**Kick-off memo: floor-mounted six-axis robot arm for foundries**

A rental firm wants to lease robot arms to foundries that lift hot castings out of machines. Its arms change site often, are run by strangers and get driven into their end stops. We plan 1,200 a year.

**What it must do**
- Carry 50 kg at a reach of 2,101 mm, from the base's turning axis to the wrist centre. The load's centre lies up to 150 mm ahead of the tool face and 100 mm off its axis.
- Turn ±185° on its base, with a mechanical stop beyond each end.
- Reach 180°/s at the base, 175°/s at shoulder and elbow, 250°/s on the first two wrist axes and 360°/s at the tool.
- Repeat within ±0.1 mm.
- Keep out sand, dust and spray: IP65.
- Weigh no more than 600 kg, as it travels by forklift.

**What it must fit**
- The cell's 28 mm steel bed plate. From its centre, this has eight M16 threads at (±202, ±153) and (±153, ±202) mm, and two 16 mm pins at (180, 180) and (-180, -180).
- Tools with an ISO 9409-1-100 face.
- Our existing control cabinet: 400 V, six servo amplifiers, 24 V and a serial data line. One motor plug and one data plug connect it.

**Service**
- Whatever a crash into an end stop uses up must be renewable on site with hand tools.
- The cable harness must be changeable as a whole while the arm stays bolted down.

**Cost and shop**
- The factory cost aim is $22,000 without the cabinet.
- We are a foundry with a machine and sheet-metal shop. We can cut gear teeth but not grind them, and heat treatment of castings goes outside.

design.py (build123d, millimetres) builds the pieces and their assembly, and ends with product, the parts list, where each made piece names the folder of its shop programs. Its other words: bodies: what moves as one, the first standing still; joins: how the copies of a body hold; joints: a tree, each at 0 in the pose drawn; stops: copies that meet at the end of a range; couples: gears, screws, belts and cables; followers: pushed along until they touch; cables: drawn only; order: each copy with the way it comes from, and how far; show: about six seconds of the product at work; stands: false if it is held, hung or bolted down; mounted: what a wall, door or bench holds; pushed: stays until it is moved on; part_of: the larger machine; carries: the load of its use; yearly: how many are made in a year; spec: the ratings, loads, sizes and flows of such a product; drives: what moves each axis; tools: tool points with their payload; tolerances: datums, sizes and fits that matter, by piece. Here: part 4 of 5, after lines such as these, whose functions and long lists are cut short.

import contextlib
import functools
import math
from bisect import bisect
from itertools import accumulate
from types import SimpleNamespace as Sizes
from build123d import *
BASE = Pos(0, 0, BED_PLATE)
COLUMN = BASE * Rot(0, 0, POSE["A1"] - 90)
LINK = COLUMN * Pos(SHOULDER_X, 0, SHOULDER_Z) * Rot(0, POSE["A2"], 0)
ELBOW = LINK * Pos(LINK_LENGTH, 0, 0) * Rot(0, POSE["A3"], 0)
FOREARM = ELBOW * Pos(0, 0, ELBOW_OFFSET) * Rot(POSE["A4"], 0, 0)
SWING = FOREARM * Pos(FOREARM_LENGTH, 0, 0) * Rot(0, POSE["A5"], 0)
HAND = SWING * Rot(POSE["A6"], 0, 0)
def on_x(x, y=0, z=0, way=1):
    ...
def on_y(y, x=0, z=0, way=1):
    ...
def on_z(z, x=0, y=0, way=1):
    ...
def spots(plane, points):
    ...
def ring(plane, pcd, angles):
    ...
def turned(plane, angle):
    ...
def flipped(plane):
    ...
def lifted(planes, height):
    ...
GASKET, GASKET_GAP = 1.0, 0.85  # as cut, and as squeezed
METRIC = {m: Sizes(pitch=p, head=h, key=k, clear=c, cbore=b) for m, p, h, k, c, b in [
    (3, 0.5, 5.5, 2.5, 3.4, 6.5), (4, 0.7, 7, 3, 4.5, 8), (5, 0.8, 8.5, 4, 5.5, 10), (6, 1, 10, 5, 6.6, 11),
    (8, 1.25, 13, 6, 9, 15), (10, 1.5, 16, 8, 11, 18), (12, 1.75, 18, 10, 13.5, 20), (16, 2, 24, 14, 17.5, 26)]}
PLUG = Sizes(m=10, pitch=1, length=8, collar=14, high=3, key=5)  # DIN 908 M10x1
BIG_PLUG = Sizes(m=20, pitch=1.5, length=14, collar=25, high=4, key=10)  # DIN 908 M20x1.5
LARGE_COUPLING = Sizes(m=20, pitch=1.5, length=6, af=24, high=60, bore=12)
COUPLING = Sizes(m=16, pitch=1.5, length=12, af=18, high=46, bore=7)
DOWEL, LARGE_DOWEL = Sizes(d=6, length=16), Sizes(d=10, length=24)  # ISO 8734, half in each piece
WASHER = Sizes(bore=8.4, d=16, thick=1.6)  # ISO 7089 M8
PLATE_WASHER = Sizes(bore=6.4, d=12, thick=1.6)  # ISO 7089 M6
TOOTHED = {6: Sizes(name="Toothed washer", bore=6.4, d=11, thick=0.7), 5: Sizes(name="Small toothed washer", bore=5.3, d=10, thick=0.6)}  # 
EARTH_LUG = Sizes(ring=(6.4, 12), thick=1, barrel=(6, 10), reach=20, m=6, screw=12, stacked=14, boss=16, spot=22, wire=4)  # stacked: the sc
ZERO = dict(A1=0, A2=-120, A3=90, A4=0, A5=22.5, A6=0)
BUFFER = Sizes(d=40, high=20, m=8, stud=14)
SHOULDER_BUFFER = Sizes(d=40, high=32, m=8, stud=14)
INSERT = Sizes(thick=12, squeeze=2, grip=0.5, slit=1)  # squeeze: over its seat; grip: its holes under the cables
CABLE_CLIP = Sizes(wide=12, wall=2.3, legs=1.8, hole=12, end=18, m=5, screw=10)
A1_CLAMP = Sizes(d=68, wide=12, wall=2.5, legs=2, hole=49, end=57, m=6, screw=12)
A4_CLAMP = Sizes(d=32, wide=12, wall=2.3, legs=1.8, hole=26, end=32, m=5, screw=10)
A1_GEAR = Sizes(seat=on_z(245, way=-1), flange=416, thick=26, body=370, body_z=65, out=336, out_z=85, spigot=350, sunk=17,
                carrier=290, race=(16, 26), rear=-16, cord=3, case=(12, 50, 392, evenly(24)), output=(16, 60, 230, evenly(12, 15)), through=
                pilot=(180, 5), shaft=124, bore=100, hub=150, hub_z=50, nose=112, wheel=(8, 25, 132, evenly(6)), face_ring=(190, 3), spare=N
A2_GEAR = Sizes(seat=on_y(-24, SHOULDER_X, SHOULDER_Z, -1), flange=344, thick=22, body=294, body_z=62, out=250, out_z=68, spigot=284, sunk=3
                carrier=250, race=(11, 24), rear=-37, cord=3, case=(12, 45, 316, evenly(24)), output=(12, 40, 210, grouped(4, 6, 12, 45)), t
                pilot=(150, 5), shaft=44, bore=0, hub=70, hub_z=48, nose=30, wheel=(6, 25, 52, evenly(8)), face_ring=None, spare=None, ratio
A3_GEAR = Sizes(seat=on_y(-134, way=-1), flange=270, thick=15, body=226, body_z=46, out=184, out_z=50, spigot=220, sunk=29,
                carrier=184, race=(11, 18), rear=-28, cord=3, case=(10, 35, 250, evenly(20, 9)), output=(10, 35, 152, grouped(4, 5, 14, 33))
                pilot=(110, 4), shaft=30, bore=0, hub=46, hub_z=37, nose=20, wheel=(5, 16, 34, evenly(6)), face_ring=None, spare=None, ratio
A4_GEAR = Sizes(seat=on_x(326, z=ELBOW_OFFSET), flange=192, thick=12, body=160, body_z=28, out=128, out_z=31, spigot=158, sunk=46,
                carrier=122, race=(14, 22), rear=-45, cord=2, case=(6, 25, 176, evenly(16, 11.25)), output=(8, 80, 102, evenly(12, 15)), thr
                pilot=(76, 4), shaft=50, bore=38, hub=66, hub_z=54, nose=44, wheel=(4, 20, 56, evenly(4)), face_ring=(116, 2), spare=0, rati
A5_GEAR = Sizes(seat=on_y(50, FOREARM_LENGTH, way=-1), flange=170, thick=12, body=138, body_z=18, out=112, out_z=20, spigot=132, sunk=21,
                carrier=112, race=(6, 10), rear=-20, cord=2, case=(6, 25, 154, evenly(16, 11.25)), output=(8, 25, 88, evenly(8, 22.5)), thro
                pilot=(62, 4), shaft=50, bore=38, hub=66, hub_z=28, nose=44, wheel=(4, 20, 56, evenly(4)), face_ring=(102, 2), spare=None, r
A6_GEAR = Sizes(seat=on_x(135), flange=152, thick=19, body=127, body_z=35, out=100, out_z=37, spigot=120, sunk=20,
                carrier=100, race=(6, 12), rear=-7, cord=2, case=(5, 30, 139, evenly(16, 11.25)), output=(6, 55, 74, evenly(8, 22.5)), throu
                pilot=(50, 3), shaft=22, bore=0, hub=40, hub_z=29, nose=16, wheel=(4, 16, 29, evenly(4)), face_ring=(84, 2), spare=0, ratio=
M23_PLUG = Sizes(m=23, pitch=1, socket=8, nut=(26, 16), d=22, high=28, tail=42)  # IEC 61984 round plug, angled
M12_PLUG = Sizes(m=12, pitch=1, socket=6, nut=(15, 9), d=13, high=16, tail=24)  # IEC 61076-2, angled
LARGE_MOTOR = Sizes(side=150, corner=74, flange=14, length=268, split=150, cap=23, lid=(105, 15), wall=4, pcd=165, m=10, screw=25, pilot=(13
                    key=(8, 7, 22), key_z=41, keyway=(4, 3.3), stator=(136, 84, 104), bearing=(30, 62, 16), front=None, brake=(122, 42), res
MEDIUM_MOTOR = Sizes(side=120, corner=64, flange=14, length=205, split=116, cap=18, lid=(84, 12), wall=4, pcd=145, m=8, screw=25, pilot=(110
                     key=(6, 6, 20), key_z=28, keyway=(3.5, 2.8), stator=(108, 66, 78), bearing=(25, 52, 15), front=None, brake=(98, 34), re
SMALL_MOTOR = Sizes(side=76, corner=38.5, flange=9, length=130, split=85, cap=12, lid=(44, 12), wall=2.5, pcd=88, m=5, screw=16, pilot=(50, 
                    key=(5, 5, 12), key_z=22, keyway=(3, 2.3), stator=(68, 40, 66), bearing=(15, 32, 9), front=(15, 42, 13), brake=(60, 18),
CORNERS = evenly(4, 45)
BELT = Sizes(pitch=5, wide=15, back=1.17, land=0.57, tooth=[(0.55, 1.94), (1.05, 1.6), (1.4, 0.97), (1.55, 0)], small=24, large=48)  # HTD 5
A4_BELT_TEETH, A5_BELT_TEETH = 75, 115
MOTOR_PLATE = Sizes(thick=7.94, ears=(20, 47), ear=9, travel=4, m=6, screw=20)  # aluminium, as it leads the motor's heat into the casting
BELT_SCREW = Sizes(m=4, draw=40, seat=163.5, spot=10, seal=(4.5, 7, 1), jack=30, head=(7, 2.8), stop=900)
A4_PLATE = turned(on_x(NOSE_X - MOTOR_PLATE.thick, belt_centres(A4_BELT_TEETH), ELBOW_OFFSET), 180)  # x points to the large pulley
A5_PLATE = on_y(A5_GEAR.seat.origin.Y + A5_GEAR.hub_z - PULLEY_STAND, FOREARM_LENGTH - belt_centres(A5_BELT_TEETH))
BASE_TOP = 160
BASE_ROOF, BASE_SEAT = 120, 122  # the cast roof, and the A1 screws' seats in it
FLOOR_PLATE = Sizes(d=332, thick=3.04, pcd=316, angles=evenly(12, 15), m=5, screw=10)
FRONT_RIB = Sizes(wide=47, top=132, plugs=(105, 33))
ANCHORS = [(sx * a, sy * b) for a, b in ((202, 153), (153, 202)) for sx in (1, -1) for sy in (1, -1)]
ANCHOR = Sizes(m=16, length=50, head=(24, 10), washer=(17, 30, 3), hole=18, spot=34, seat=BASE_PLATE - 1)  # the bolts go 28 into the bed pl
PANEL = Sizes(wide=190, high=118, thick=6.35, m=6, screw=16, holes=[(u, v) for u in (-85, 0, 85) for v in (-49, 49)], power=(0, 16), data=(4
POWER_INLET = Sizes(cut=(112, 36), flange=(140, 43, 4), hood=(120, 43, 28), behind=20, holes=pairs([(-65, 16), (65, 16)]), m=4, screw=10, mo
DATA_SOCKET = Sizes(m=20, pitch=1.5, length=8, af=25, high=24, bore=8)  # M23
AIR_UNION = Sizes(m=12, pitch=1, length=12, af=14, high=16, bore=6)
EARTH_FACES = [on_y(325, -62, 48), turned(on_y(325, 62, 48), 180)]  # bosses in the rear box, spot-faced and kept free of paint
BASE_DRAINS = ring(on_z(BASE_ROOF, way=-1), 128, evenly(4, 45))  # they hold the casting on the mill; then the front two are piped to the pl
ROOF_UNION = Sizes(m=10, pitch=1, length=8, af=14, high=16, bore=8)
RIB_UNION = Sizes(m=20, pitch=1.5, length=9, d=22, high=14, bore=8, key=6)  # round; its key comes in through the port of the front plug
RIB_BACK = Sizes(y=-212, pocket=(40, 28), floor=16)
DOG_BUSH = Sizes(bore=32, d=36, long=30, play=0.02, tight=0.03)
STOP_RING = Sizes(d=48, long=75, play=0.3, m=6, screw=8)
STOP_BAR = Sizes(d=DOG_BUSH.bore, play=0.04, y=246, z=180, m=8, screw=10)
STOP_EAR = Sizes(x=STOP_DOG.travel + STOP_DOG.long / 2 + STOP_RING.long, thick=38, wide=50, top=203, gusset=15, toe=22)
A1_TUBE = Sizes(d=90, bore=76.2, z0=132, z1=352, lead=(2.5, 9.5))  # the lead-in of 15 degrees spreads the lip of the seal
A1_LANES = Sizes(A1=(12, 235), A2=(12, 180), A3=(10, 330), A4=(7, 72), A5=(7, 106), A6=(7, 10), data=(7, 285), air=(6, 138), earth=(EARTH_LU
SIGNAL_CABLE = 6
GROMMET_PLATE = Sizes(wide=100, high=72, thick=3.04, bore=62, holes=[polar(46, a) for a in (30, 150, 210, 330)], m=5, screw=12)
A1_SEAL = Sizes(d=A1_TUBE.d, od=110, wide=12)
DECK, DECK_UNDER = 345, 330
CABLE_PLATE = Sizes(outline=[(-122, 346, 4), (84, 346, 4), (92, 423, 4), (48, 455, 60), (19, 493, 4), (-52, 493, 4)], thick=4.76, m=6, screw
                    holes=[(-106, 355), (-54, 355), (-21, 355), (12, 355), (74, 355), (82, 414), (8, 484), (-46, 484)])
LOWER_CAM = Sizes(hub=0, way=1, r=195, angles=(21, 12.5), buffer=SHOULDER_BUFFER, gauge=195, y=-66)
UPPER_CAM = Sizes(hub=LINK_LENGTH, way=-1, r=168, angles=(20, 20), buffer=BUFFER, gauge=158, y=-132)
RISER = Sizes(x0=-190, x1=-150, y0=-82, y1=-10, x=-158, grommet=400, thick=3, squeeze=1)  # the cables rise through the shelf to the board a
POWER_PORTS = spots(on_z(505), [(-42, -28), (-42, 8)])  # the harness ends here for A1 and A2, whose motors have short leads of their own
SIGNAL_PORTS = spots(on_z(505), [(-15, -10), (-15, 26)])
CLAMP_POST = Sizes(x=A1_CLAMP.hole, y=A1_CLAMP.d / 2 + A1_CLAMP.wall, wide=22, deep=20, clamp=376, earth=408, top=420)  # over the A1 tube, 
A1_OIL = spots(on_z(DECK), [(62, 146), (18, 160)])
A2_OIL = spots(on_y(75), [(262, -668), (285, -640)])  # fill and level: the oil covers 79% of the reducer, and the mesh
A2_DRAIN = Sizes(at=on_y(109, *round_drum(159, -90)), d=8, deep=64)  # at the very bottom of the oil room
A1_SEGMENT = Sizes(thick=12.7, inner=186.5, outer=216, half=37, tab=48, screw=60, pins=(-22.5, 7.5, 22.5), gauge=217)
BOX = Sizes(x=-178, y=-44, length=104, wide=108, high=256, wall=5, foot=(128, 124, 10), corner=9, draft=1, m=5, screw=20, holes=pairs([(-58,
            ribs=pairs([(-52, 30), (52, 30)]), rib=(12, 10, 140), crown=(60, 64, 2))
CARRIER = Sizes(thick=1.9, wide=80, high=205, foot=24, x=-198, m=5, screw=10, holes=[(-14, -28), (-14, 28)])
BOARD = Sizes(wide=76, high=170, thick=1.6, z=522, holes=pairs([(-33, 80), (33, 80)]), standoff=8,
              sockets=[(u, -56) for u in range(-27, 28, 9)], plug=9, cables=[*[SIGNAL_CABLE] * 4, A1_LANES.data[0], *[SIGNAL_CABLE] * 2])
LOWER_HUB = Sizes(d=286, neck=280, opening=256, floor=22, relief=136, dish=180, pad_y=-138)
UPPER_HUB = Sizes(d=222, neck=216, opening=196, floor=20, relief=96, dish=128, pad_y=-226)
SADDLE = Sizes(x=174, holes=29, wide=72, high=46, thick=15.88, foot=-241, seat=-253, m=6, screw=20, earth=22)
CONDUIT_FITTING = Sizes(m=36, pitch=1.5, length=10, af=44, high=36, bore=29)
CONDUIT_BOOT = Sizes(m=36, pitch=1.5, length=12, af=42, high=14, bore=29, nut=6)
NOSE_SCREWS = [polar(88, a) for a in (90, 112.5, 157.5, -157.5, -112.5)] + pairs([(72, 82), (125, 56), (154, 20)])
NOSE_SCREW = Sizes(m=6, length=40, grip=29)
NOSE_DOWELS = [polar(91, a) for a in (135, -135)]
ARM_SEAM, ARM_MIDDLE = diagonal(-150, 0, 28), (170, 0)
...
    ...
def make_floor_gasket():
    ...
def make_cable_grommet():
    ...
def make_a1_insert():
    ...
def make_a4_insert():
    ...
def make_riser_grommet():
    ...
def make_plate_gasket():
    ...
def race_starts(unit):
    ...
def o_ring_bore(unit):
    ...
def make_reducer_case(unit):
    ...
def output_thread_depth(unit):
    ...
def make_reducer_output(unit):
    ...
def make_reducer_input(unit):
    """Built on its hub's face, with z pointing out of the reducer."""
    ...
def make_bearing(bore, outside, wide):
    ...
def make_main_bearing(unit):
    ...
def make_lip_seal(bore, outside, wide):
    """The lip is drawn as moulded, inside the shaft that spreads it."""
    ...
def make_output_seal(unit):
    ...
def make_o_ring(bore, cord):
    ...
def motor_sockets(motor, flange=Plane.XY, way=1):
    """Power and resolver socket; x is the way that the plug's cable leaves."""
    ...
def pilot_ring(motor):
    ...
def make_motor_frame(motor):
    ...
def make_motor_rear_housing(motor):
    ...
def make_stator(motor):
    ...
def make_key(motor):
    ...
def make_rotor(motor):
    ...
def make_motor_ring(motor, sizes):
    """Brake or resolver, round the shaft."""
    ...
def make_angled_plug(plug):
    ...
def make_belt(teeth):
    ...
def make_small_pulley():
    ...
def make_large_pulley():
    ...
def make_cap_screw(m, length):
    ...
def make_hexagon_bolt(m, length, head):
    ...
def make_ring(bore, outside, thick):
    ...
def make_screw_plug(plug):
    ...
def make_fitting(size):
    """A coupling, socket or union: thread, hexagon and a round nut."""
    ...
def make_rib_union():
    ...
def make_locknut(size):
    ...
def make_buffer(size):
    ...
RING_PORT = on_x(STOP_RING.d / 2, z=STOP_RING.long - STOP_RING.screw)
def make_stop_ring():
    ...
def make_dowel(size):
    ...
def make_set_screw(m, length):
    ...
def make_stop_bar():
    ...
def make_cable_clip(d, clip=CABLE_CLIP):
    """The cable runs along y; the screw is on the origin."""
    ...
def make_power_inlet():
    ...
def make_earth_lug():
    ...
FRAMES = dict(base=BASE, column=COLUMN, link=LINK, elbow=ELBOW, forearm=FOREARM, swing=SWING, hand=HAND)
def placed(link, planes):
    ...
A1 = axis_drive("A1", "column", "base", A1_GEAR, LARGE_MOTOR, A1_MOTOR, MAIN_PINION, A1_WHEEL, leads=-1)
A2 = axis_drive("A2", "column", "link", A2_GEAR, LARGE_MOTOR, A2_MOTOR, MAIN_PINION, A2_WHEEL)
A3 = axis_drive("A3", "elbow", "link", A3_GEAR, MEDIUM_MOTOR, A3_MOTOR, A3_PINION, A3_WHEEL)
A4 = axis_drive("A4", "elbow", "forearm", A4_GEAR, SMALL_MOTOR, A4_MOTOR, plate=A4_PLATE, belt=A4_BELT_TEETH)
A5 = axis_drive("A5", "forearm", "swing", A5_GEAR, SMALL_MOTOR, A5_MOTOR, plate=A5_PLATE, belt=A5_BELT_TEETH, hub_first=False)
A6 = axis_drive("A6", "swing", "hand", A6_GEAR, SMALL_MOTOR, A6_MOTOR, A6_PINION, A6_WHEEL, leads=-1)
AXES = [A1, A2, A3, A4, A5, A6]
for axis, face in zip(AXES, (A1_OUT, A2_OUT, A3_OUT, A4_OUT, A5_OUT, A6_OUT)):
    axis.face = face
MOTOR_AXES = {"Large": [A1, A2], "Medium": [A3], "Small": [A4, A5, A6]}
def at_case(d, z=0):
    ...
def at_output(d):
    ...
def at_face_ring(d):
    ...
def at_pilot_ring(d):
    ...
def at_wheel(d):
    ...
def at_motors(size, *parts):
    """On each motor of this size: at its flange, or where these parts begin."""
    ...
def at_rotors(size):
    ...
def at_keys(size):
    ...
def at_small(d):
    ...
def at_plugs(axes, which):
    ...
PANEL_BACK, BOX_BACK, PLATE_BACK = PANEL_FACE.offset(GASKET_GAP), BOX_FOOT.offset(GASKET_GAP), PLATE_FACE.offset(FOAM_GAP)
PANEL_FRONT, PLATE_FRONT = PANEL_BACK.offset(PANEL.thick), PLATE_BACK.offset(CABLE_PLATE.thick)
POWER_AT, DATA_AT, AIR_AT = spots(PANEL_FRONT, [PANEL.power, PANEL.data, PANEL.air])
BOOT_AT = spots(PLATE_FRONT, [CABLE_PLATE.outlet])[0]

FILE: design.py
STANDOFFS_AT = spots(Plane(CARRIER_FOOT.location * CARRIER_BACK.location), BOARD.holes)
BOARD_AT = Plane(CARRIER_FOOT.location * CARRIER_BACK.location).offset(BOARD.standoff)
CAM_AT = A1_GEAR.seat.offset(A1_GEAR.thick)
HOLDER_AT = spots(STOP_FACE.offset(BRACKET.thick), [(INLET.x, INLET.z)])[0]
SADDLE_AT = on_x(SADDLE.x - SADDLE.thick / 2, SADDLE.foot)
AT_A1_ZERO = Rot(0, 0, ZERO["A1"] - 90)
RISER_AT = on_z(RISER.grommet, (RISER.x0 + RISER.x1) / 2, (RISER.y0 + RISER.y1) / 2)
FLOOR_BACK = FLOOR_FACE.offset(GASKET_GAP)
PIPED_DRAINS = [p for p in BASE_DRAINS if p.origin.Y < 0]
RIB_UNIONS = [on_y(RIB_BACK.y, z=z) for z in FRONT_RIB.plugs]
STOP_RINGS = [end.offset(-STOP_EAR.thick - STOP_RING.long) for end in BAR_ENDS]
DOG_AT = on_x(0, STOP_BAR.y, STOP_BAR.z)
BAR_SCREW = BAR_PORT.offset(STOP_BAR.screw - (STOP_EAR.wide - STOP_BAR.d + STOP_BAR.play) / 2)
RING_SCREWS = [Plane(at.location * RING_PORT.location).offset(STOP_RING.screw - (STOP_RING.d - STOP_BAR.d + STOP_BAR.play) / 2) for at in STOP_RINGS]
PLATE_BEDS = dict(elbow=[flipped(p) for p in plate_ears(A4_PLATE)], forearm=plate_ears(A5_PLATE.offset(MOTOR_PLATE.thick)))
JACK_AT = on_x(BELT_SCREW.stop - BELT_SCREW.head[1], A5_PLATE.origin.Y + MOTOR_PLATE.thick / 2)
WRIST_CLAMP = Plane(CLAMP_BRACKET_AT.location * CLAMP_HOLE.location)
A4_CLAMPS = dict(elbow=ARM_CLAMP, forearm=WRIST_CLAMP)
A1_INSERT = on_z(CLAMP_POST.clamp - INSERT.thick / 2)
A4_INSERTS = {link: on_x(*clip_middle(at, A4_CLAMP.d, A4_CLAMP).origin).offset(-INSERT.thick / 2) for link, at in A4_CLAMPS.items()}
WRIST_SEATS = ring(on_x(SCOOP.x1, way=-1), SCOOP.pcd, SCOOP.angles)
PLATE_SEATS = spots(PLATE_FRONT, CABLE_PLATE.holes)
GUARD_AT = CHEEK_SEAM.offset(BELT_GUARD.spacer[2])
GUARD_SEATS = spots(GUARD_AT.offset(BELT_GUARD.thick), BELT_GUARD.holes)
CLIPS_AT = [turned(GUARD_SEATS[0], 90), turned(GUARD_SEATS[1], -90)]  # power, resolver
PLUGS = {"Oil plug": dict(column=A1_OIL + A2_OIL, elbow=A3_OIL, swing=SWING_PORTS[2:]),
         "Drain plug": dict(column=[A2_DRAIN.at], forearm=[WRIST_PORT]),
         "Blanking plug": dict(base=[p for p in BASE_DRAINS if p.origin.Y > 0], elbow=[NOSE_PORT, *ARM_FIXTURE], swing=SWING_PORTS[:2]),
         "Gauge plug": dict(elbow=[NOSE_CAP], swing=[SWING_CAP])}
ORANGE, BLACK, GREY = "#f4600c paint", "black paint", "#8a949c paint"
BRIGHT, DARK = "zinc steel", "blackened steel"

SCREWS = {}  # socket cap screws by name, 12.9, with a pre-applied locking and sealing coat on all but those with a toothed washer, which earth; the joints' screws are painted with the robot
DOWELS = {}  # by joint; each is pressed half way into its host


def screw_set(name, link, m, length, seats, finish=DARK, body=None, bonds=0, lugs=()):
    """The first seats, as many as bonds, get a toothed washer."""
    raised = [p.offset(TOOTHED[m].thick) for p in seats[:bonds]]
    SCREWS[name] = Sizes(link=link, body=body or link, m=m, length=length, seats=raised + seats[bonds:], finish=finish, bonds=seats[:bonds], lugs=lugs)


def earth_set(name, link, faces, *angles):
    """On each face lie lugs that point at these angles, one on the other."""
    lugs = [turned(face, angle).offset(k * EARTH_LUG.thick) for face in faces for k, angle in enumerate(angles)]
    screw_set(name, link, EARTH_LUG.m, EARTH_LUG.stacked if angles[1:] else EARTH_LUG.screw, lifted(faces, len(angles) * EARTH_LUG.thick), BRIGHT, bonds=len(faces), lugs=lugs)


def dowel_set(joint, link, host, size, mouths):
    name, before = "Dowel" if size is DOWEL else "Large dowel", sum(len(s.mouths) for s in DOWELS.values() if s.size is size)
    DOWELS[joint] = Sizes(link=link, host=f"{host}-1", size=size, mouths=mouths, copies=[f"{name}-{before + k + 1}" for k in range(len(mouths))])


dowel_set("nose", "elbow", "Elbow housing", DOWEL, spots(NOSE_FACE, NOSE_DOWELS))
dowel_set("wrist", "forearm", "Wrist body", DOWEL, [flipped(p) for p in WRIST_PIN])
dowel_set("cam", "column", "Stop cam", LARGE_DOWEL, [flipped(p) for p in ring(CAM_AT, A1_GEAR.case[2], A1_SEGMENT.pins)])
for d, housing, carried in zip(AXES, ("Column", "Column", "Elbow housing", "Elbow nose", "Wrist body", "Swing housing"), ("Base", "Link", "Link", "Forearm", "Swing housing", "Tool flange")):
    dowel_set(f"{d.name} case", d.housing, housing, d.unit.dowel, case_pin(d.unit))
    dowel_set(f"{d.name} output", d.carried, carried, d.unit.dowel, [flipped(p) for p in output_pin(d.unit, d.face)])

for d, hub in zip(AXES, (BASE_TOP - BASE_SEAT, LOWER_HUB.floor, UPPER_HUB.floor, 0, SWING_HUB_WALL, 0)):
    unit = d.unit
    angles = [a for a in unit.case[3] if d is not A1 or a not in SEGMENT_ANGLES]
    screw_set(f"{d.name} case screw", d.housing, *unit.case[:2], ring(unit.seat.offset(unit.thick), unit.case[2], angles), ORANGE)
    seats = output_holes(unit, d.face.offset(unit.through - unit.out_z if unit.through else hub))
    screw_set(f"{d.name} output screw", d.carried, *unit.output[:2], [flipped(p) for p in seats] if unit.through else seats, ORANGE if d in (A2, A3) else DARK)
    screw_set(f"{d.name} wheel screw", d.housing, *unit.wheel[:2], wheel_holes(unit, d.wheel.offset(d.web)), body=f"{d.name} input")
    screw_set(f"{d.name} motor screw", d.housing, d.motor.m, d.motor.screw, ring(flipped(d.flange).offset(d.motor.flange), d.motor.pcd, CORNERS))
screw_set("A4 plate screw", "elbow", MOTOR_PLATE.m, MOTOR_PLATE.screw, lifted(PLATE_BEDS["elbow"], PLATE_WASHER.thick))
screw_set("A5 plate screw", "forearm", MOTOR_PLATE.m, MOTOR_PLATE.screw, lifted(PLATE_BEDS["forearm"], PLATE_WASHER.thick))
screw_set("Draw screw", "elbow", BELT_SCREW.m, BELT_SCREW.draw, [DRAW_SEAT.offset(BELT_SCREW.seal[2])], ORANGE)
screw_set("Stop cam screw", "column", A1_GEAR.case[0], A1_SEGMENT.screw, ring(CAM_AT.offset(A1_SEGMENT.thick), A1_GEAR.case[2], SEGMENT_ANGLES), ORANGE)
screw_set("Floor screw", "base", FLOOR_PLATE.m, FLOOR_PLATE.screw, ring(FLOOR_BACK.offset(FLOOR_PLATE.thick), FLOOR_PLATE.pcd, FLOOR_PLATE.angles), BRIGHT, bonds=1)
screw_set("Panel screw", "base", PANEL.m, PANEL.screw, spots(PANEL_FRONT, PANEL.holes), BRIGHT, bonds=1)
screw_set("Inlet screw", "base", POWER_INLET.m, POWER_INLET.screw, spots(POWER_AT.offset(POWER_INLET.flange[2]), POWER_INLET.holes), BRIGHT)
screw_set("Grommet screw", "base", GROMMET_PLATE.m, GROMMET_PLATE.screw, spots(BULKHEAD_FACE.offset(GROMMET_PLATE.thick), GROMMET_PLATE.holes), BRIGHT)
earth_set("Earth screw", "base", EARTH_FACES, 0)
earth_set("Column earth screw", "column", [COLUMN_EARTH], 175, 120)
earth_set("Saddle earth screw", "link", [Plane(SADDLE_AT.location * SADDLE_SIDE.location)], -20, 20)
earth_set("Elbow earth screw", "elbow", [ARM_EARTH], 90, -90)
earth_set("Wrist earth screw", "forearm", [WRIST_EARTH], -100)
earth_set("Swing earth screw", "swing", [SWING_EARTH], 180)
screw_set("Column clamp screw", "column", A1_CLAMP.m, A1_CLAMP.screw, [COLUMN_CLAMP.offset(A1_CLAMP.legs)], BRIGHT)
screw_set("Elbow clamp screw", "elbow", A4_CLAMP.m, A4_CLAMP.screw, [ARM_CLAMP.offset(A4_CLAMP.legs)], BRIGHT)
screw_set("Wrist clamp screw", "forearm", A4_CLAMP.m, A4_CLAMP.screw, [WRIST_CLAMP.offset(A4_CLAMP.legs)], BRIGHT)
screw_set("Swing clip screw", "swing", CABLE_CLIP.m, CABLE_CLIP.screw, lifted(SWING_CLIPS, CABLE_CLIP.legs), BRIGHT)
screw_set("Plug bracket screw", "elbow", PLUG_BRACKET.m, PLUG_BRACKET.screw, spots(PLUG_BRACKET_AT.offset(PLUG_BRACKET.thick), PLUG_BRACKET.holes), BRIGHT)
screw_set("Clamp bracket screw", "forearm", CLAMP_BRACKET.m, CLAMP_BRACKET.screw, spots(CLAMP_BRACKET_AT.offset(CLAMP_BRACKET.thick), CLAMP_BRACKET.holes), BRIGHT)
screw_set("Cable plate screw", "column", CABLE_PLATE.m, CABLE_PLATE.screw, PLATE_SEATS, BRIGHT, bonds=1)
screw_set("Box screw", "column", BOX.m, BOX.screw, spots(BOX_BACK.offset(BOX.foot[2]), BOX.holes), BRIGHT)
screw_set("Carrier screw", "column", CARRIER.m, CARRIER.screw, spots(CARRIER_FOOT.offset(CARRIER.thick), CARRIER.holes), BRIGHT)
screw_set("Board screw", "column", 3, 6, spots(BOARD_AT.offset(BOARD.thick), BOARD.holes), BRIGHT)
screw_set("Saddle screw", "link", SADDLE.m, SADDLE.screw, SADDLE_SEATS, bonds=1)
screw_set("Bracket screw", "elbow", STOP_PAD.m, STOP_PAD.screw, spots(STOP_FACE.offset(BRACKET.thick), STOP_PAD.holes), BRIGHT)
screw_set("Holder screw", "elbow", HOLDER.m, HOLDER.screw, spots(HOLDER_AT.offset(HOLDER.thick), HOLDER.holes), BRIGHT)
screw_set("Nose screw", "elbow", NOSE_SCREW.m, NOSE_SCREW.length, spots(NOSE_SEAT_PLANE, NOSE_SCREWS), ORANGE)
screw_set("Wrist screw", "forearm", SCOOP.m, SCOOP.screw, lifted(WRIST_SEATS, WASHER.thick), ORANGE)
screw_set("Guard screw", "forearm", BELT_GUARD.m, BELT_GUARD.screw, [GUARD_SEATS[-1].offset(EARTH_LUG.thick), *lifted(GUARD_SEATS[:2], CABLE_CLIP.legs), *GUARD_SEATS[2:-1]], BRIGHT, bonds=1, lugs=GUARD_SEATS[-1:])
screw_set("Notch screw", "forearm", WRIST_NOTCHES.m, WRIST_NOTCHES.screw, NOTCH_SEATS, ORANGE)
screw_set("Cheek screw", "forearm", CHEEK_SCREW.m, CHEEK_SCREW.length, [CHEEK_SCREW.at], ORANGE)
for name, link, seam, points, (m, length, grip) in (("Elbow", "elbow", ARM_SEAM, ARM_COVER_SCREWS, COVER_SCREW.arm), ("Belt", "forearm", CHEEK_SEAM, BELT_COVER_SCREWS, COVER_SCREW.belt),
                                                    ("Swing", "swing", SWING_SEAM, SWING_COVER_SCREWS, COVER_SCREW.swing)):
    screw_set(f"{name} cover screw", link, m, length, spots(seam.offset(grip), points), bonds=1)


def each(places, piece):
    return [place * piece for place in places]


def plugs(name):
    return each([place for link, ports in PLUGS[name].items() for place in placed(link, ports)], make_screw_plug(PLUG))


def screws(name):
    s = SCREWS[name]
    return [place * make_cap_screw(s.m, s.length) for place in placed(s.link, s.seats)]


def toothed_washers(m):
    size = TOOTHED[m]
    return each([place for s in SCREWS.values() if s.m == m for place in placed(s.link, s.bonds)], make_ring(size.bore, size.d, size.thick))


def in_links(planes):
    return [FRAMES[link] * p.location for link, p in planes.items()]


def dowels(size):
    return each([place for s in DOWELS.values() if s.size is size for place in placed(s.link, lifted(s.mouths, -size.length / 2))], make_dowel(size))


if __name__ == "__main__":
    large_pulley, small_pulley, motor_plate, main_pinion = make_large_pulley(), make_small_pulley(), make_motor_plate(), make_main_pinion()
    assembly = Compound(children=[
        BASE * make_base(),  # Base-1
        COLUMN * make_column(),  # Column-1
        LINK * make_link(),  # Link-1
        ELBOW * make_elbow_housing(),  # Elbow housing-1
        ELBOW * ARM_SEAM.location * make_elbow_gasket(),  # Elbow gasket-1
        ELBOW * ARM_SEAM.offset(GASKET_GAP).location * make_elbow_cover(),  # Elbow cover-1
        ELBOW * make_elbow_nose(),  # Elbow nose-1
        FOREARM * make_forearm(),  # Forearm-1
        FOREARM * make_wrist_body(),  # Wrist body-1
        FOREARM * CHEEK_SEAM.location * make_belt_gasket(),  # Belt gasket-1
        FOREARM * CHEEK_SEAM.offset(GASKET_GAP).location * make_belt_cover(),  # Belt cover-1
        SWING * make_swing_housing(),  # Swing housing-1
        SWING * SWING_SEAM.location * make_swing_gasket(),  # Swing gasket-1
        SWING * SWING_SEAM.offset(GASKET_GAP).location * make_swing_cover(),  # Swing cover-1
        HAND * A6_OUT.location * make_tool_flange(),  # Tool flange-1
        at_case(A1) * make_reducer_case(A1_GEAR),  # A1 reducer case-1
        at_output(A1) * make_reducer_output(A1_GEAR),  # A1 reducer output-1
        at_wheel(A1) * make_reducer_input(A1_GEAR),  # A1 reducer input-1
        *[at_case(A1, z) * make_main_bearing(A1_GEAR) for z in race_starts(A1_GEAR)],  # A1 main bearing
        at_case(A1, A1_GEAR.body_z) * Rot(180, 0, 0) * make_output_seal(A1_GEAR),  # A1 output seal-1
        at_case(A1, 0.4 * A1_GEAR.cord) * make_o_ring(o_ring_bore(A1_GEAR), A1_GEAR.cord),  # A1 O-ring-1
        at_face_ring(A1) * make_o_ring(*A1_GEAR.face_ring),  # A1 output O-ring-1
        at_case(A2) * make_reducer_case(A2_GEAR),  # A2 reducer case-1
        at_output(A2) * make_reducer_output(A2_GEAR),  # A2 reducer output-1
        at_wheel(A2) * make_reducer_input(A2_GEAR),  # A2 reducer input-1
        *[at_case(A2, z) * make_main_bearing(A2_GEAR) for z in race_starts(A2_GEAR)],  # A2 main bearing
        at_case(A2, A2_GEAR.body_z) * Rot(180, 0, 0) * make_output_seal(A2_GEAR),  # A2 output seal-1
        at_case(A2, 0.4 * A2_GEAR.cord) * make_o_ring(o_ring_bore(A2_GEAR), A2_GEAR.cord),  # A2 O-ring-1
        at_case(A3) * make_reducer_case(A3_GEAR),  # A3 reducer case-1
        at_output(A3) * make_reducer_output(A3_GEAR),  # A3 reducer output-1
        at_wheel(A3) * make_reducer_input(A3_GEAR),  # A3 reducer input-1
        *[at_case(A3, z) * make_main_bearing(A3_GEAR) for z in race_starts(A3_GEAR)],  # A3 main bearing
        at_case(A3, A3_GEAR.body_z) * Rot(180, 0, 0) * make_output_seal(A3_GEAR),  # A3 output seal-1
        at_case(A3, 0.4 * A3_GEAR.cord) * make_o_ring(o_ring_bore(A3_GEAR), A3_GEAR.cord),  # A3 O-ring-1
        at_case(A4) * make_reducer_case(A4_GEAR),  # A4 reducer case-1
        at_output(A4) * make_reducer_output(A4_GEAR),  # A4 reducer output-1
        at_wheel(A4) * make_reducer_input(A4_GEAR),  # A4 reducer input-1
        *[at_case(A4, z) * make_main_bearing(A4_GEAR) for z in race_starts(A4_GEAR)],  # A4 main bearing
        at_case(A4, A4_GEAR.body_z) * Rot(180, 0, 0) * make_output_seal(A4_GEAR),  # A4 output seal-1
        at_case(A4, 0.4 * A4_GEAR.cord) * make_o_ring(o_ring_bore(A4_GEAR), A4_GEAR.cord),  # A4 O-ring-1
        at_face_ring(A4) * make_o_ring(*A4_GEAR.face_ring),  # A4 output O-ring-1
        at_case(A5) * make_reducer_case(A5_GEAR),  # A5 reducer case-1
        at_output(A5) * make_reducer_output(A5_GEAR),  # A5 reducer output-1
        at_wheel(A5) * make_reducer_input(A5_GEAR),  # A5 reducer input-1
        *[at_case(A5, z) * make_main_bearing(A5_GEAR) for z in race_starts(A5_GEAR)],  # A5 main bearing
        at_case(A5, A5_GEAR.body_z) * Rot(180, 0, 0) * make_output_seal(A5_GEAR),  # A5 output seal-1
        at_case(A5, 0.4 * A5_GEAR.cord) * make_o_ring(o_ring_bore(A5_GEAR), A5_GEAR.cord),  # A5 O-ring-1
        at_face_ring(A5) * make_o_ring(*A5_GEAR.face_ring),  # A5 output O-ring-1
        at_case(A6) * make_reducer_case(A6_GEAR),  # A6 reducer case-1
        at_output(A6) * make_reducer_output(A6_GEAR),  # A6 reducer output-1
        at_wheel(A6) * make_reducer_input(A6_GEAR),  # A6 reducer input-1
        *[at_case(A6, z) * make_main_bearing(A6_GEAR) for z in race_starts(A6_GEAR)],  # A6 main bearing
        at_case(A6, A6_GEAR.body_z) * Rot(180, 0, 0) * make_output_seal(A6_GEAR),  # A6 output seal-1
        at_case(A6, 0.4 * A6_GEAR.cord) * make_o_ring(o_ring_bore(A6_GEAR), A6_GEAR.cord),  # A6 O-ring-1
        at_face_ring(A6) * make_o_ring(*A6_GEAR.face_ring),  # A6 output O-ring-1
        at_wheel(A1) * make_a1_wheel(),  # A1 wheel-1

        at_wheel(A2) * make_a2_wheel(),  # A2 wheel-1
        at_wheel(A3) * make_a3_wheel(),  # A3 wheel-1
        at_wheel(A6) * make_a6_wheel(),  # A6 wheel-1
        *[at_small(d) * main_pinion for d in (A1, A2)],  # Main pinion
        at_small(A3) * make_a3_pinion(),  # A3 pinion-1
        at_small(A6) * make_a6_pinion(),  # A6 pinion-1
        *[at_wheel(d) * large_pulley for d in (A4, A5)],  # Large pulley
        *[at_small(d) * small_pulley for d in (A4, A5)],  # Small pulley
        ELBOW * A4.loop.location * make_belt(A4_BELT_TEETH),  # A4 belt-1
        FOREARM * A5.loop.location * make_belt(A5_BELT_TEETH),  # A5 belt-1
        *[FRAMES[d.housing] * d.plate.location * motor_plate for d in (A4, A5)],  # Motor plate
        *each(at_motors("Large"), make_motor_frame(LARGE_MOTOR)),  # Large motor frame
        *each(at_motors("Large"), make_motor_rear_housing(LARGE_MOTOR)),  # Large motor rear housing
        *each(at_motors("Large", "pack"), make_stator(LARGE_MOTOR)),  # Large stator
        *each(at_rotors("Large"), make_rotor(LARGE_MOTOR)),  # Large rotor
        *each(at_motors("Large", "front", "rear"), make_bearing(*LARGE_MOTOR.bearing)),  # Large motor bearing
        *each(at_motors("Large", "brake"), make_motor_ring(LARGE_MOTOR, LARGE_MOTOR.brake)),  # Large brake
        *each(at_motors("Large", "resolver"), make_motor_ring(LARGE_MOTOR, LARGE_MOTOR.resolver)),  # Large resolver
        *each(at_keys("Large"), make_key(LARGE_MOTOR)),  # Large key
        *each(at_motors("Medium"), make_motor_frame(MEDIUM_MOTOR)),  # Medium motor frame
        *each(at_motors("Medium"), make_motor_rear_housing(MEDIUM_MOTOR)),  # Medium motor rear housing
        *each(at_motors("Medium", "pack"), make_stator(MEDIUM_MOTOR)),  # Medium stator
        *each(at_rotors("Medium"), make_rotor(MEDIUM_MOTOR)),  # Medium rotor
        *each(at_motors("Medium", "front", "rear"), make_bearing(*MEDIUM_MOTOR.bearing)),  # Medium motor bearing
        *each(at_motors("Medium", "brake"), make_motor_ring(MEDIUM_MOTOR, MEDIUM_MOTOR.brake)),  # Medium brake
        *each(at_motors("Medium", "resolver"), make_motor_ring(MEDIUM_MOTOR, MEDIUM_MOTOR.resolver)),  # Medium resolver
        *each(at_keys("Medium"), make_key(MEDIUM_MOTOR)),  # Medium key
        *each(at_motors("Small"), make_motor_frame(SMALL_MOTOR)),  # Small motor frame
        *each(at_motors("Small"), make_motor_rear_housing(SMALL_MOTOR)),  # Small motor rear housing
        *each(at_motors("Small", "pack"), make_stator(SMALL_MOTOR)),  # Small stator
        *each(at_rotors("Small"), make_rotor(SMALL_MOTOR)),  # Small rotor
        *each(at_motors("Small", "rear"), make_bearing(*SMALL_MOTOR.bearing)),  # Small motor bearing
        *each(at_motors("Small", "front"), make_bearing(*SMALL_MOTOR.front)),  # Small motor front bearing
        *each(at_motors("Small", "brake"), make_motor_ring(SMALL_MOTOR, SMALL_MOTOR.brake)),  # Small brake
        *each(at_motors("Small", "resolver"), make_motor_ring(SMALL_MOTOR, SMALL_MOTOR.resolver)),  # Small resolver
        *each(at_keys("Small"), make_key(SMALL_MOTOR)),  # Small key
        *each(at_plugs(AXES[:3], 0), make_angled_plug(M23_PLUG)),  # Large power plug
        *each(at_plugs(AXES[:3], 1), make_angled_plug(M23_PLUG)),  # Large resolver plug
        *each(at_plugs(AXES[3:], 0), make_angled_plug(M12_PLUG)),  # Small power plug
        *each(at_plugs(AXES[3:], 1), make_angled_plug(M12_PLUG)),  # Small resolver plug
        BASE * Pos(0, 0, A1_TUBE.z0) * make_a1_guard_tube(),  # A1 guard tube-1
        BASE * GROMMET_BACK.location * make_cable_grommet(),  # Cable grommet-1
        BASE * BULKHEAD_FACE.location * make_grommet_plate(),  # Grommet plate-1
        COLUMN * COLUMN_CLAMP.location * make_cable_clip(A1_CLAMP.d, A1_CLAMP),  # A1 clamp-1
        COLUMN * A1_INSERT.location * make_a1_insert(),  # A1 insert-1
        *each(in_links(A4_CLAMPS), make_cable_clip(A4_CLAMP.d, A4_CLAMP)),  # A4 clamp
        *each(in_links(A4_INSERTS), make_a4_insert()),  # A4 insert
        FOREARM * CLAMP_BRACKET_AT.location * make_clamp_bracket(),  # Clamp bracket-1
        ELBOW * PLUG_BRACKET_AT.location * make_plug_bracket(),  # Plug bracket-1
        *[at_pilot_ring(d) * make_o_ring(*pilot_ring(LARGE_MOTOR)) for d in (A1, A2)],  # Large motor O-ring
        at_pilot_ring(A3) * make_o_ring(*pilot_ring(MEDIUM_MOTOR)),  # Medium motor O-ring-1
        at_pilot_ring(A6) * make_o_ring(*pilot_ring(SMALL_MOTOR)),  # Small motor O-ring-1
        FOREARM * TUBE_FACE.offset(-WRIST_RING.sunk).location * make_o_ring(SCOOP.pilot[0], WRIST_RING.cord),  # Wrist O-ring-1
        BASE * FLOOR_FACE.location * make_floor_gasket(),  # Floor gasket-1
        BASE * FLOOR_BACK.location * make_floor_plate(),  # Floor plate-1
        *each(placed("base", PIPED_DRAINS), make_fitting(ROOF_UNION)),  # Roof union
        *each(placed("base", RIB_UNIONS), make_rib_union()),  # Rib union
        BASE * flipped(BAR_ENDS[0]).location * make_stop_bar(),  # Stop bar-1
        BASE * BAR_SCREW.location * make_set_screw(STOP_BAR.m, STOP_BAR.screw),  # Bar screw-1
        BASE * DOG_AT.location * make_stop_dog(),  # Stop dog-1
        *each(placed("base", [DOG_AT, flipped(DOG_AT)]), make_ring(DOG_BUSH.bore + DOG_BUSH.play, DOG_BUSH.d + DOG_BUSH.tight, DOG_BUSH.long)),  # Dog bush
        *each(placed("base", STOP_RINGS), make_stop_ring()),  # Stop ring
        *each(placed("base", RING_SCREWS), make_set_screw(STOP_RING.m, STOP_RING.screw)),  # Ring screw
        FOREARM * guard_foot(A4_GEAR, A4_OUT).location * make_a4_guard_tube(),  # A4 guard tube-1
        SWING * guard_foot(A5_GEAR, A5_OUT).location * make_a5_guard_tube(),  # A5 guard tube-1
        COLUMN * on_z(DECK_UNDER + A1_SEAL.wide - 0.5, way=-1).location * make_lip_seal(A1_SEAL.d, A1_SEAL.od, A1_SEAL.wide),  # Tube seal-1
        COLUMN * CAM_AT.location * make_stop_cam(),  # Stop cam-1
        *each(placed("link", buffer_seats(LOWER_CAM)), make_buffer(SHOULDER_BUFFER)),  # Shoulder buffer
        *each(placed("link", buffer_seats(UPPER_CAM)), make_buffer(BUFFER)),  # Buffer
        BASE * PANEL_FACE.location * make_panel_gasket(),  # Panel gasket-1
        BASE * PANEL_BACK.location * make_connector_panel(),  # Connector panel-1
        BASE * POWER_AT.location * make_power_inlet(),  # Power inlet-1
        BASE * DATA_AT.location * make_fitting(DATA_SOCKET),  # Data socket-1
        BASE * AIR_AT.location * make_fitting(AIR_UNION),  # Air union-1
        *each([place for s in SCREWS.values() for place in placed(s.link, s.lugs)], make_earth_lug()),  # Earth lug
        *toothed_washers(6),  # Toothed washer
        *toothed_washers(5),  # Small toothed washer
        COLUMN * RISER_AT.location * make_riser_grommet(),  # Riser grommet-1
        COLUMN * BOX_FOOT.location * make_box_gasket(),  # Box gasket-1
        COLUMN * BOX_BACK.location * make_converter_box(),  # Converter box-1
        COLUMN * CARRIER_FOOT.location * make_board_carrier(),  # Board carrier-1
        *each(placed("column", STANDOFFS_AT), make_ring(3, STANDOFF_D, BOARD.standoff)),  # Standoff
        COLUMN * BOARD_AT.location * make_resolver_board(),  # Resolver board-1
        COLUMN * PLATE_FACE.location * make_plate_gasket(),  # Plate gasket-1
        *each(placed("column", spots(PLATE_FACE, CABLE_PLATE.holes)), make_ring(*CABLE_PLATE.spacer)),  # Plate spacer
        COLUMN * PLATE_BACK.location * make_cable_plate(),  # Cable plate-1
        COLUMN * BOOT_AT.location * make_fitting(CONDUIT_BOOT),  # Conduit boot-1
        COLUMN * flipped(BOOT_AT.offset(-CABLE_PLATE.thick)).location * make_locknut(CONDUIT_BOOT),  # Boot locknut-1
        LINK * SADDLE_AT.location * make_conduit_saddle(),  # Conduit saddle-1
        ELBOW * STOP_FACE.location * make_conduit_bracket(),  # Conduit bracket-1
        ELBOW * HOLDER_AT.location * make_conduit_holder(),  # Conduit holder-1
        ELBOW * INLET_FACE.location * make_fitting(CONDUIT_FITTING),  # Conduit fitting-1
        *each(placed("forearm", COUPLINGS_AT[:1]) + placed("elbow", ARM_PORTS[2::2]), make_fitting(COUPLING)),  # Power coupling
        *each(placed("forearm", COUPLINGS_AT[1:]) + placed("elbow", ARM_PORTS[1::2]) + placed("column", SIGNAL_PORTS), make_fitting(COUPLING)),  # Resolver coupling
        *each(placed("elbow", ARM_PORTS[:1]) + placed("column", POWER_PORTS), make_fitting(LARGE_COUPLING)),  # Large coupling
        *each(placed("forearm", spots(CHEEK_SEAM, BELT_GUARD.holes)), make_ring(*BELT_GUARD.spacer)),  # Guard spacer
        FOREARM * GUARD_AT.location * make_belt_guard(),  # Belt guard-1
        *each(in_links(dict(forearm=CLIPS_AT[0], swing=SWING_CLIPS[0])), make_cable_clip(A1_LANES.A6[0])),  # Power clip
        *each(in_links(dict(forearm=CLIPS_AT[1], swing=SWING_CLIPS[1])), make_cable_clip(SIGNAL_CABLE)),  # Resolver clip
        *each([place for link, beds in PLATE_BEDS.items() for place in placed(link, beds)], make_ring(PLATE_WASHER.bore, PLATE_WASHER.d, PLATE_WASHER.thick)),  # Plate washer
        ELBOW * DRAW_SEAT.location * make_ring(*BELT_SCREW.seal),  # Draw seal-1
        FOREARM * JACK_AT.location * make_hexagon_bolt(BELT_SCREW.m, BELT_SCREW.jack, BELT_SCREW.head),  # Jack screw-1
        *plugs("Oil plug"),  # Oil plug
        *plugs("Drain plug"),  # Drain plug
        *plugs("Blanking plug"),  # Blanking plug
        *plugs("Gauge plug"),  # Gauge plug
        *each(placed("base", FRONT_PLUGS), make_screw_plug(BIG_PLUG)),  # Front plug
        *dowels(DOWEL),  # Dowel
        *dowels(LARGE_DOWEL),  # Large dowel
        *each(placed("forearm", WRIST_SEATS), make_ring(WASHER.bore, WASHER.d, WASHER.thick)),  # Wrist washer
        *each(placed("base", spots(on_z(ANCHOR.seat), ANCHORS)), make_ring(*ANCHOR.washer)),  # Anchor washer
        *each(placed("base", spots(on_z(ANCHOR.seat + ANCHOR.washer[2]), ANCHORS)), make_hexagon_bolt(ANCHOR.m, ANCHOR.length, ANCHOR.head)),  # Anchor bolt
        *screws("A1 case screw"),  # A1 case screw
        *screws("A1 output screw"),  # A1 output screw
        *screws("A1 wheel screw"),  # A1 wheel screw
        *screws("A1 motor screw"),  # A1 motor screw
        *screws("A2 case screw"),  # A2 case screw
        *screws("A2 output screw"),  # A2 output screw
        *screws("A2 wheel screw"),  # A2 wheel screw
        *screws("A2 motor screw"),  # A2 motor screw
        *screws("A3 case screw"),  # A3 case screw
        *screws("A3 output screw"),  # A3 output screw
        *screws("A3 wheel screw"),  # A3 wheel screw
        *screws("A3 motor screw"),  # A3 motor screw
        *screws("A4 case screw"),  # A4 case screw
        *screws("A4 output screw"),  # A4 output screw
        *screws("A4 wheel screw"),  # A4 wheel screw
        *screws("A4 motor screw"),  # A4 motor screw
        *screws("A5 case screw"),  # A5 case screw
        *screws("A5 output screw"),  # A5 output screw
        *screws("A5 wheel screw"),  # A5 wheel screw
        *screws("A5 motor screw"),  # A5 motor screw
        *screws("A6 case screw"),  # A6 case screw
        *screws("A6 output screw"),  # A6 output screw
        *screws("A6 wheel screw"),  # A6 wheel screw
        *screws("A6 motor screw"),  # A6 motor screw
        *screws("A4 plate screw"),  # A4 plate screw
        *screws("A5 plate screw"),  # A5 plate screw
        *screws("Stop cam screw"),  # Stop cam screw
        *screws("Floor screw"),  # Floor screw
        *screws("Panel screw"),  # Panel screw
        *screws("Inlet screw"),  # Inlet screw
        *screws("Draw screw"),  # Draw screw
        *screws("Grommet screw"),  # Grommet screw
        *screws("Earth screw"),  # Earth screw
        *screws("Column earth screw"),  # Column earth screw
        *screws("Saddle earth screw"),  # Saddle earth screw
        *screws("Elbow earth screw"),  # Elbow earth screw
        *screws("Wrist earth screw"),  # Wrist earth screw
        *screws("Swing earth screw"),  # Swing earth screw
        *screws("Column clamp screw"),  # Column clamp screw
        *screws("Elbow clamp screw"),  # Elbow clamp screw
        *screws("Wrist clamp screw"),  # Wrist clamp screw
        *screws("Swing clip screw"),  # Swing clip screw
        *screws("Plug bracket screw"),  # Plug bracket screw
        *screws("Clamp bracket screw"),  # Clamp bracket screw
        *screws("Cable plate screw"),  # Cable plate screw
        *screws("Box screw"),  # Box screw
        *screws("Carrier screw"),  # Carrier screw
        *screws("Board screw"),  # Board screw
        *screws("Saddle screw"),  # Saddle screw
        *screws("Bracket screw"),  # Bracket screw
        *screws("Holder screw"),  # Holder screw
        *screws("Nose screw"),  # Nose screw
        *screws("Wrist screw"),  # Wrist screw
        *screws("Guard screw"),  # Guard screw
        *screws("Notch screw"),  # Notch screw
        *screws("Cheek screw"),  # Cheek screw
        *screws("Elbow cover screw"),  # Elbow cover screw
        *screws("Belt cover screw"),  # Belt cover screw
        *screws("Swing cover screw"),  # Swing cover screw
    ])


# ================================================================ product
def copies(name, count=1):
    return [f"{name}-{k + 1}" for k in range(count)]


def screw_copies(name):
    return copies(name, len(SCREWS[name].seats))


def point(link, at):
    return [round(v, 3) for v in (FRAMES[link] * Pos(at)).position]


def way(link, along):
    return [round(v, 6) for v in ((FRAMES[link] * Pos(along)).position - FRAMES[link].position).normalized()]


def thread(male, m, pitch, plane, start, end):
    ends = [[round(v, 3) for v in plane.offset(z).origin] for z in (start, end)]
    return {"male": male, "d": m, "pitch": pitch, "from": ends[0], "to": ends[1]}


def stub(size):
    return [thread(True, size.m, size.pitch, Plane.XY, 0, -size.length)]


def made(folder, material, finish):
    return {"folder": folder, "material": material, "finish": finish}


def bought(name, material, finish, grams, threads=None):
    return {"bought": name, "material": material, "finish": finish, "grams": grams, **({"threads": threads} if threads else {})}


def o_ring(bore, cord):
    return {"bought": f"ORING {bore}x{cord}", "material": "rubber FKM"}


# The aluminium castings go out to a heat treater between casting and milling, and come back as T6; the shop has no oven for that step
# The shop can't grind tooth flanks, so the gears are hobbed last, from bar of 30 HRC as sold, and no quench follows to distort them
# The A3 flanks bear 450 MPa at rated torque and 700 at the peak, of 770 allowed as hobbed. All go out with the castings to be gas-nitrided against wear, which doesn't move them
IRON, ALLOY, STEEL, GEAR_STEEL, HARD_STEEL, RUBBER = "ductile iron", "aluminium A356", "mild steel S235", "alloy steel 42CrMo4", "wear steel 450 HB", "rubber NBR"

pieces = {name: made(name.lower().replace(" ", "_"), material, finish) for material, finish, names in [
    (IRON, BLACK, ["Base"]),
    (IRON, ORANGE, ["Column", "Link"]),
    (ALLOY, ORANGE, ["Elbow housing", "Elbow cover", "Elbow nose", "Forearm", "Wrist body", "Belt cover", "Swing housing", "Swing cover"]),
    (ALLOY, BLACK, ["Converter box"]),
    (GEAR_STEEL, "steel", ["Main pinion", "A3 pinion", "A6 pinion", "A1 wheel", "A2 wheel", "A3 wheel", "A6 wheel"]),
    (GEAR_STEEL, DARK, ["Tool flange", "Stop dog"]),
    ("steel C45", "steel", ["A1 guard tube"]),
    ("acetal (POM)", "white plastic", ["A4 guard tube", "A5 guard tube"]),
    (HARD_STEEL, ORANGE, ["Stop cam"]),
    (STEEL, GREY, ["Cable plate", "Connector panel"]),
    (STEEL, BLACK, ["Floor plate"]),
    (STEEL, BRIGHT, ["Conduit bracket", "Board carrier", "Belt guard", "Grommet plate", "Plug bracket", "Clamp bracket"]),
    ("aluminium 6061-T6", "aluminium", ["Conduit holder", "Conduit saddle", "Motor plate"]),
    (RUBBER, "black rubber", ["Elbow gasket", "Belt gasket", "Swing gasket", "Box gasket", "Panel gasket", "Floor gasket", "Cable grommet", "Riser grommet", "A1 insert", "A4 insert"]),
    ("foam", "black rubber", ["Plate gasket"]),  # closed-cell
    ("FR4", "green", ["Resolver board"])] for name in names}
pieces.update({
    "Large pulley": bought("timing pulley HTD 5M, 48 teeth, 15 mm belt, no flanges, finish-bored 44 with four counterbored holes", "aluminium 6061-T6", "aluminium", 145),
    "Small pulley": bought("timing pulley HTD 5M, 24 teeth, 15 mm belt, flanged, finish-bored 14 for a shrink fit, keyway", "steel C45", DARK, 155),
    **{f"{name} belt": {**bought(f"high-power timing belt round-tooth 5 mm, aramid cord, 15 wide, working pull 600 N, endless, {teeth * BELT.pitch} long, {teeth} teeth", "rubber", "black rubber", teeth // 4), "flexible": True}
       for name, teeth in (("A4", A4_BELT_TEETH), ("A5", A5_BELT_TEETH))},
    **{f"{size} {use} plug": bought(f"angled round plug M{plug.m}, keyed, {rating}, IP67", "zinc", "nickel", grams, [thread(False, plug.m, plug.pitch, Plane.XY, 0, plug.socket)])
       for size, plug, grams, use, rating in (("Large", M23_PLUG, 140, "power", "6 pins, 630 V 30 A"), ("Large", M23_PLUG, 130, "resolver", "12 pins, 60 V"),
                                              ("Small", M12_PLUG, 32, "power", "6 pins, 630 V 12 A"), ("Small", M12_PLUG, 30, "resolver", "8 pins, 30 V"))},
    "Tube seal": bought("rotary shaft seal 90 x 110 x 12, type A, fkm", "rubber FKM", "brown rubber", 62),
    **{name: bought(f"crush buffer {size.d} x {size.high} for one emergency stop, {rating}, aluminium, stud M8", "aluminium 5052-H32", ORANGE, grams, [thread(True, size.m, METRIC[size.m].pitch, Plane.XY, 0, -size.stud)])
       for name, size, rating, grams in (("Shoulder buffer", SHOULDER_BUFFER, "160 kN over 24 mm", 68), ("Buffer", BUFFER, "70 kN over 15 mm", 34))},
    "Stop bar": bought(f"piston rod bar {STOP_BAR.d} f7 x {2 * (STOP_EAR.x + STOP_EAR.thick):g}, 42CrMo4 quenched and tempered, ground, hard-chromed", "alloy steel 42CrMo4", "chrome", 2590),
    "Bar screw": {"bought": f"ISO4026 M{STOP_BAR.m}x{STOP_BAR.screw}", "finish": DARK},
    "Ring screw": {"bought": f"ISO4026 M{STOP_RING.m}x{STOP_RING.screw}", "finish": DARK},
    "Dog bush": bought(f"wrapped composite bush {DOG_BUSH.bore} x {DOG_BUSH.d} x {DOG_BUSH.long}, steel back, PTFE lined, dry running", STEEL, "tin", 47),
    "Stop ring": bought(f"crush ring {STOP_RING.d} x {STOP_RING.long} for one emergency stop, 105 kN over 55 mm, aluminium, slip fit on a {STOP_BAR.d} mm bar, tapped for a set screw", "aluminium 5052-H32", "black paint", 127,
                        [thread(False, STOP_RING.m, METRIC[STOP_RING.m].pitch, RING_PORT, 0, (STOP_BAR.d - STOP_RING.d) / 2)]),
    "Large coupling": bought("round panel socket M20 x 1.5 with its straight plug, keyed snap-in insert, 6 pins, 630 V 30 A, shielded, IP67", "brass C360", "nickel", 150, stub(LARGE_COUPLING)),
    "Power coupling": bought("round panel socket M16 x 1.5 with its straight plug, keyed snap-in insert, 6 pins, 630 V 12 A, IP67", "brass C360", "nickel", 58, stub(COUPLING)),
    "Resolver coupling": bought("round panel socket M16 x 1.5 with its straight plug, keyed snap-in insert, 8 pins, 30 V, shielded, IP67", "brass C360", "nickel", 56, stub(COUPLING)),
    **{name: bought(f"cushioned cable clip DIN3016, for {d} mm, band {clip.wide}, hole {TOOTHED[clip.m].bore}", STEEL, BRIGHT, grams)
       for name, d, clip, grams in (("Power clip", A1_LANES.A6[0], CABLE_CLIP, 5), ("Resolver clip", SIGNAL_CABLE, CABLE_CLIP, 5), ("A1 clamp", A1_CLAMP.d, A1_CLAMP, 30), ("A4 clamp", A4_CLAMP.d, A4_CLAMP, 14))},
    **{name: bought("spacer ring {} x {} x {}, stainless steel".format(*size), "stainless steel 304", "steel", grams) for name, size, grams in (("Plate spacer", CABLE_PLATE.spacer, 0.7), ("Guard spacer", BELT_GUARD.spacer, 1.3))},
    **{size.name: bought(f"serrated lock washer DIN6798 A {size.bore}, for earthing", "spring steel", BRIGHT, 0.3) for size in TOOTHED.values()},
    "Plate washer": {"bought": f"ISO7089 M{MOTOR_PLATE.m}", "finish": BRIGHT},
    "Draw seal": bought("bonded seal M4, {} x {} x {}, nitrile".format(*BELT_SCREW.seal), STEEL, BRIGHT, 0.2),
    "Jack screw": {"bought": f"ISO4017 M{BELT_SCREW.m}x{BELT_SCREW.jack}", "finish": BRIGHT},
    "Wrist washer": {"bought": f"ISO7089 M{SCOOP.m}", "finish": ORANGE},  # 300 HV
    "Roof union": bought("push-in union M10 x 1, 8 mm oil tube, coated thread", "brass C360", "nickel", 12, stub(ROOF_UNION)),
    "Rib union": bought("push-in union M20 x 1.5, round body with hexagon socket 6, 8 mm oil tube, coated thread", "brass C360", "nickel", 52, stub(RIB_UNION)),
    "Power inlet": bought("heavy-duty connector 24B, bulkhead housing with gasket, keyed snap-in modules for six motors and brakes, 690 V 70 A, IP65", "aluminium A380", GREY, 480),
    "Data socket": bought("round panel socket M23, 12 pins, thread M20 x 1.5, 24 V 2 A, IP67", "brass C360", "nickel", 70, stub(DATA_SOCKET)),
    "Air union": bought("push-in bulkhead union M12 x 1, 6 mm tube, 10 bar", "brass C360", "nickel", 18, stub(AIR_UNION)),
    "Earth lug": bought("crimp cable lug, protective earth, 4 to 6 mm2, hole 6.4", "copper", "tin", 3),
    "Standoff": {"bought": f"STANDOFF M3x{BOARD.standoff}"},
    "Conduit boot": bought("conduit fitting NW29 with cable seal, M36 x 1.5, polyamide, IP68", "PA6", "black plastic", 18, stub(CONDUIT_BOOT)),
    "Boot locknut": bought("locknut M36 x 1.5, polyamide", "PA6", "black plastic", 4, [thread(False, CONDUIT_BOOT.m, CONDUIT_BOOT.pitch, Plane.XY, 0, CONDUIT_BOOT.nut)]),
    "Conduit fitting": bought("conduit fitting NW29 with cable seal, M36 x 1.5, aluminium, IP68", "aluminium 6061-T6", "aluminium", 85, stub(CONDUIT_FITTING)),
    **{name: bought("screw plug DIN908 M10x1, steel, hexagon socket 5, sealing coat on the thread", "steel C45", ORANGE if name in ("Oil plug", "Blanking plug") else BRIGHT, 7.3, stub(PLUG)) for name in PLUGS},
    "Front plug": bought("screw plug DIN908 M20x1.5, steel, hexagon socket 10, sealing coat on the thread", "steel C45", BRIGHT, 42, stub(BIG_PLUG)),
    "Dowel": bought("hardened dowel pin 6 m6 x 16, steel, ISO 8734", "bearing steel 100Cr6", "steel", 3.5),
    "Large dowel": bought("hardened dowel pin 10 m6 x 24, steel, ISO 8734", "bearing steel 100Cr6", "steel", 14.6),
    "Anchor washer": {"bought": f"ISO7089 M{ANCHOR.m}", "finish": BRIGHT},
    "Anchor bolt": {"bought": f"ISO4017 M{ANCHOR.m}x{ANCHOR.length}", "finish": BRIGHT, "hosted": True},  # 8.8
    "Wrist O-ring": o_ring(SCOOP.pilot[0], WRIST_RING.cord),
    **{name: {"bought": f"ISO4762 M{s.m}x{s.length}", "finish": s.finish} for name, s in SCREWS.items()}})

# rated and peak torque at the joint in N m, speed in degrees a second, and the reducer's grams: case, output, input, one bearing, seal
RATINGS = dict(A1=(2000, 5000, 180, (25500, 39000, 3700, 2600, 170)), A2=(3200, 7500, 175, (17500, 34000, 1500, 1500, 110)), A3=(1300, 3200, 175, (8000, 13800, 500, 850, 80)),
               A4=(250, 600, 250, (3350, 4750, 570, 800, 42)), A5=(250, 600, 250, (1850, 2050, 320, 150, 24)), A6=(150, 350, 360, (2150, 3000, 200, 160, 22)))
TILTING = dict(A1=12000, A2=7000, A3=3500, A4=2700, A5=600, A6=600)  # N m that the main bearings take in running, and twice that in an emergency stop
# A4 has tapered rollers: A3 and A1 together, at their peak torques and with the load's centre 150 out, put 2,470 on them.
for d in AXES:
    unit, (rated, peak, _, grams) = d.unit, RATINGS[d.name]
    name = f"{d.name} cycloidal reducer, ratio {unit.ratio}, {rated} N m, with main bearings for {TILTING[d.name]} N m and seal" + (f", hollow {unit.bore}" if unit.bore else "") + (", closed and greased for life" if d.plate else "")
    name += ", two locating holes" if unit.spare is not None else ""
    m, hub_m = unit.output[0], unit.wheel[0]
    tapped = [] if unit.through else [thread(False, m, METRIC[m].pitch, p, unit.out_z, unit.out_z - output_thread_depth(unit)) for p in output_holes(unit, Plane.XY)]
    pieces.update({
        f"{d.name} reducer case": bought(name, "alloy steel 42CrMo4", ORANGE, grams[0]),
        f"{d.name} reducer output": bought(name, "alloy steel 42CrMo4", ORANGE, grams[1], tapped),
        f"{d.name} reducer input": bought(name, "case-hardening steel 16MnCr5", "steel", grams[2], [thread(False, hub_m, METRIC[hub_m].pitch, p, 0, unit.sunk + 0.5 - unit.hub_z) for p in wheel_holes(unit, Plane.XY)]),
        f"{d.name} main bearing": bought(name, "bearing steel 100Cr6", "steel", grams[3]),
        f"{d.name} output seal": bought(name, "rubber FKM", ORANGE, grams[4]),
        f"{d.name} O-ring": o_ring(o_ring_bore(unit), unit.cord),
        **({f"{d.name} output O-ring": o_ring(*unit.face_ring)} if unit.face_ring else {})})

# The motor's rating, its brake's torque, and its grams: frame, rear housing, stator, rotor, one bearing, brake, resolver; its key; and a larger front bearing.
# At the joint, after 15% of loss in A1 to A3 and 20% in the wrist, motor and gearing give (rated, peak in N m; motor speed at full joint speed):
#   A1 2,880, 6,880; 3,915 rpm.  A2 3,320, 7,900; 4,375 rpm.  A3 1,330, 3,330; 3,814 rpm.  A4, A5 265, 806; 6,000 rpm.  A6 183, 558; 5,981 rpm.
# The small motor's air gap bears 14 kPa at its rated torque. Holding the load's centre 150 out takes 1.5 N m of A5's, which makes 30 W with the brake.
MOTOR_DATA = dict(Large=("5.5 kW, 26 N m at standstill, peak 62 N m, 19 A, to 4500 rpm", 32, (2100, 2300, 7400, 5400, 200, 2900, 200, 9)),
                  Medium=("3 kW, 12 N m at standstill, peak 30 N m, 9 A, to 4500 rpm", 14, (1250, 1300, 3900, 2750, 130, 1500, 200, 5)),
                  Small=("0.75 kW, 2.3 N m at standstill, peak 7 N m, 2.4 A, to 6000 rpm", 3.2, (310, 230, 1170, 790, 30, 310, 70, 2, 82)))
for size, (rating, brake, grams) in MOTOR_DATA.items():
    motor = MOTOR_AXES[size][0].motor
    name = f"AC servo motor {motor.side} mm, 400 V, {rating}, with 24 V holding brake of {brake} N m, resolver, thermistor and shaft seal, IP65"
    sockets = [thread(True, motor.plug.m, motor.plug.pitch, p, 0, motor.plug.socket) for p in motor_sockets(motor)]
    centre = [thread(False, motor.centre[0], METRIC[motor.centre[0]].pitch, on_z(motor.shaft[1]), 0, -motor.centre[1])]
    pieces.update({
        f"{size} motor frame": bought(name, "aluminium A380", BLACK, grams[0]),
        f"{size} motor rear housing": bought(name, "aluminium A380", BLACK, grams[1], sockets),
        f"{size} stator": bought(name, "copper", "copper", grams[2]),
        f"{size} rotor": bought(name, "alloy steel 42CrMo4", "steel", grams[3], centre),
        f"{size} motor bearing": bought(name, "bearing steel 100Cr6", "steel", grams[4]),
        **({f"{size} motor front bearing": bought(name, "bearing steel 100Cr6", "steel", grams[8])} if motor.front else {}),
        f"{size} brake": bought(name, "steel C45", DARK, grams[5]),
        f"{size} resolver": bought(name, "steel C45", "brass", grams[6]),
        f"{size} motor O-ring": o_ring(*pilot_ring(motor)),
        f"{size} key": bought("parallel key DIN6885 A {} x {} x {}, steel C45".format(*motor.key), "steel C45", "steel", grams[7])})

for size, group in MOTOR_AXES.items():
    for k, d in enumerate(group, 1):
        d.stator, d.shaft, d.key = (f"{size} {part}-{k}" for part in ("stator", "rotor", "key"))
        d.pilot_ring = [] if d.plate else [f"{size} motor O-ring-{1 if d is A6 else k}"]
        bearings = [f"{size} motor front bearing-{k}", f"{size} motor bearing-{k}"] if d.motor.front else [f"{size} motor bearing-{2 * k - n}" for n in (1, 0)]
        d.motor_parts = [f"{size} {part}-{k}" for part in ("motor frame", "motor rear housing", "stator", "brake", "resolver")] + bearings
for k, (d, small, large) in enumerate(zip(AXES, ["Main pinion-1", "Main pinion-2", "A3 pinion-1", "Small pulley-1", "Small pulley-2", "A6 pinion-1"],
                                          ["A1 wheel-1", "A2 wheel-1", "A3 wheel-1", "Large pulley-1", "Large pulley-2", "A6 wheel-1"])):
    d.driver, d.driven = small, large
    d.case, d.output, d.input, d.o_ring = (f"{d.name} {part}-1" for part in ("reducer case", "reducer output", "reducer input", "O-ring"))
    d.face_ring = [f"{d.name} output O-ring-1"] if d.unit.face_ring else []
    d.case_parts = [d.case, *copies(f"{d.name} main bearing", 2), f"{d.name} output seal-1"]
    d.plug_copies = [f"{'Large' if k < 3 else 'Small'} {use} plug-{k % 3 + 1}" for use in ("power", "resolver")]


def numbered(name, places):
    numbers = iter(copies(name, sum(map(len, places.values()))))
    return {link: [next(numbers) for _ in planes] for link, planes in places.items()}
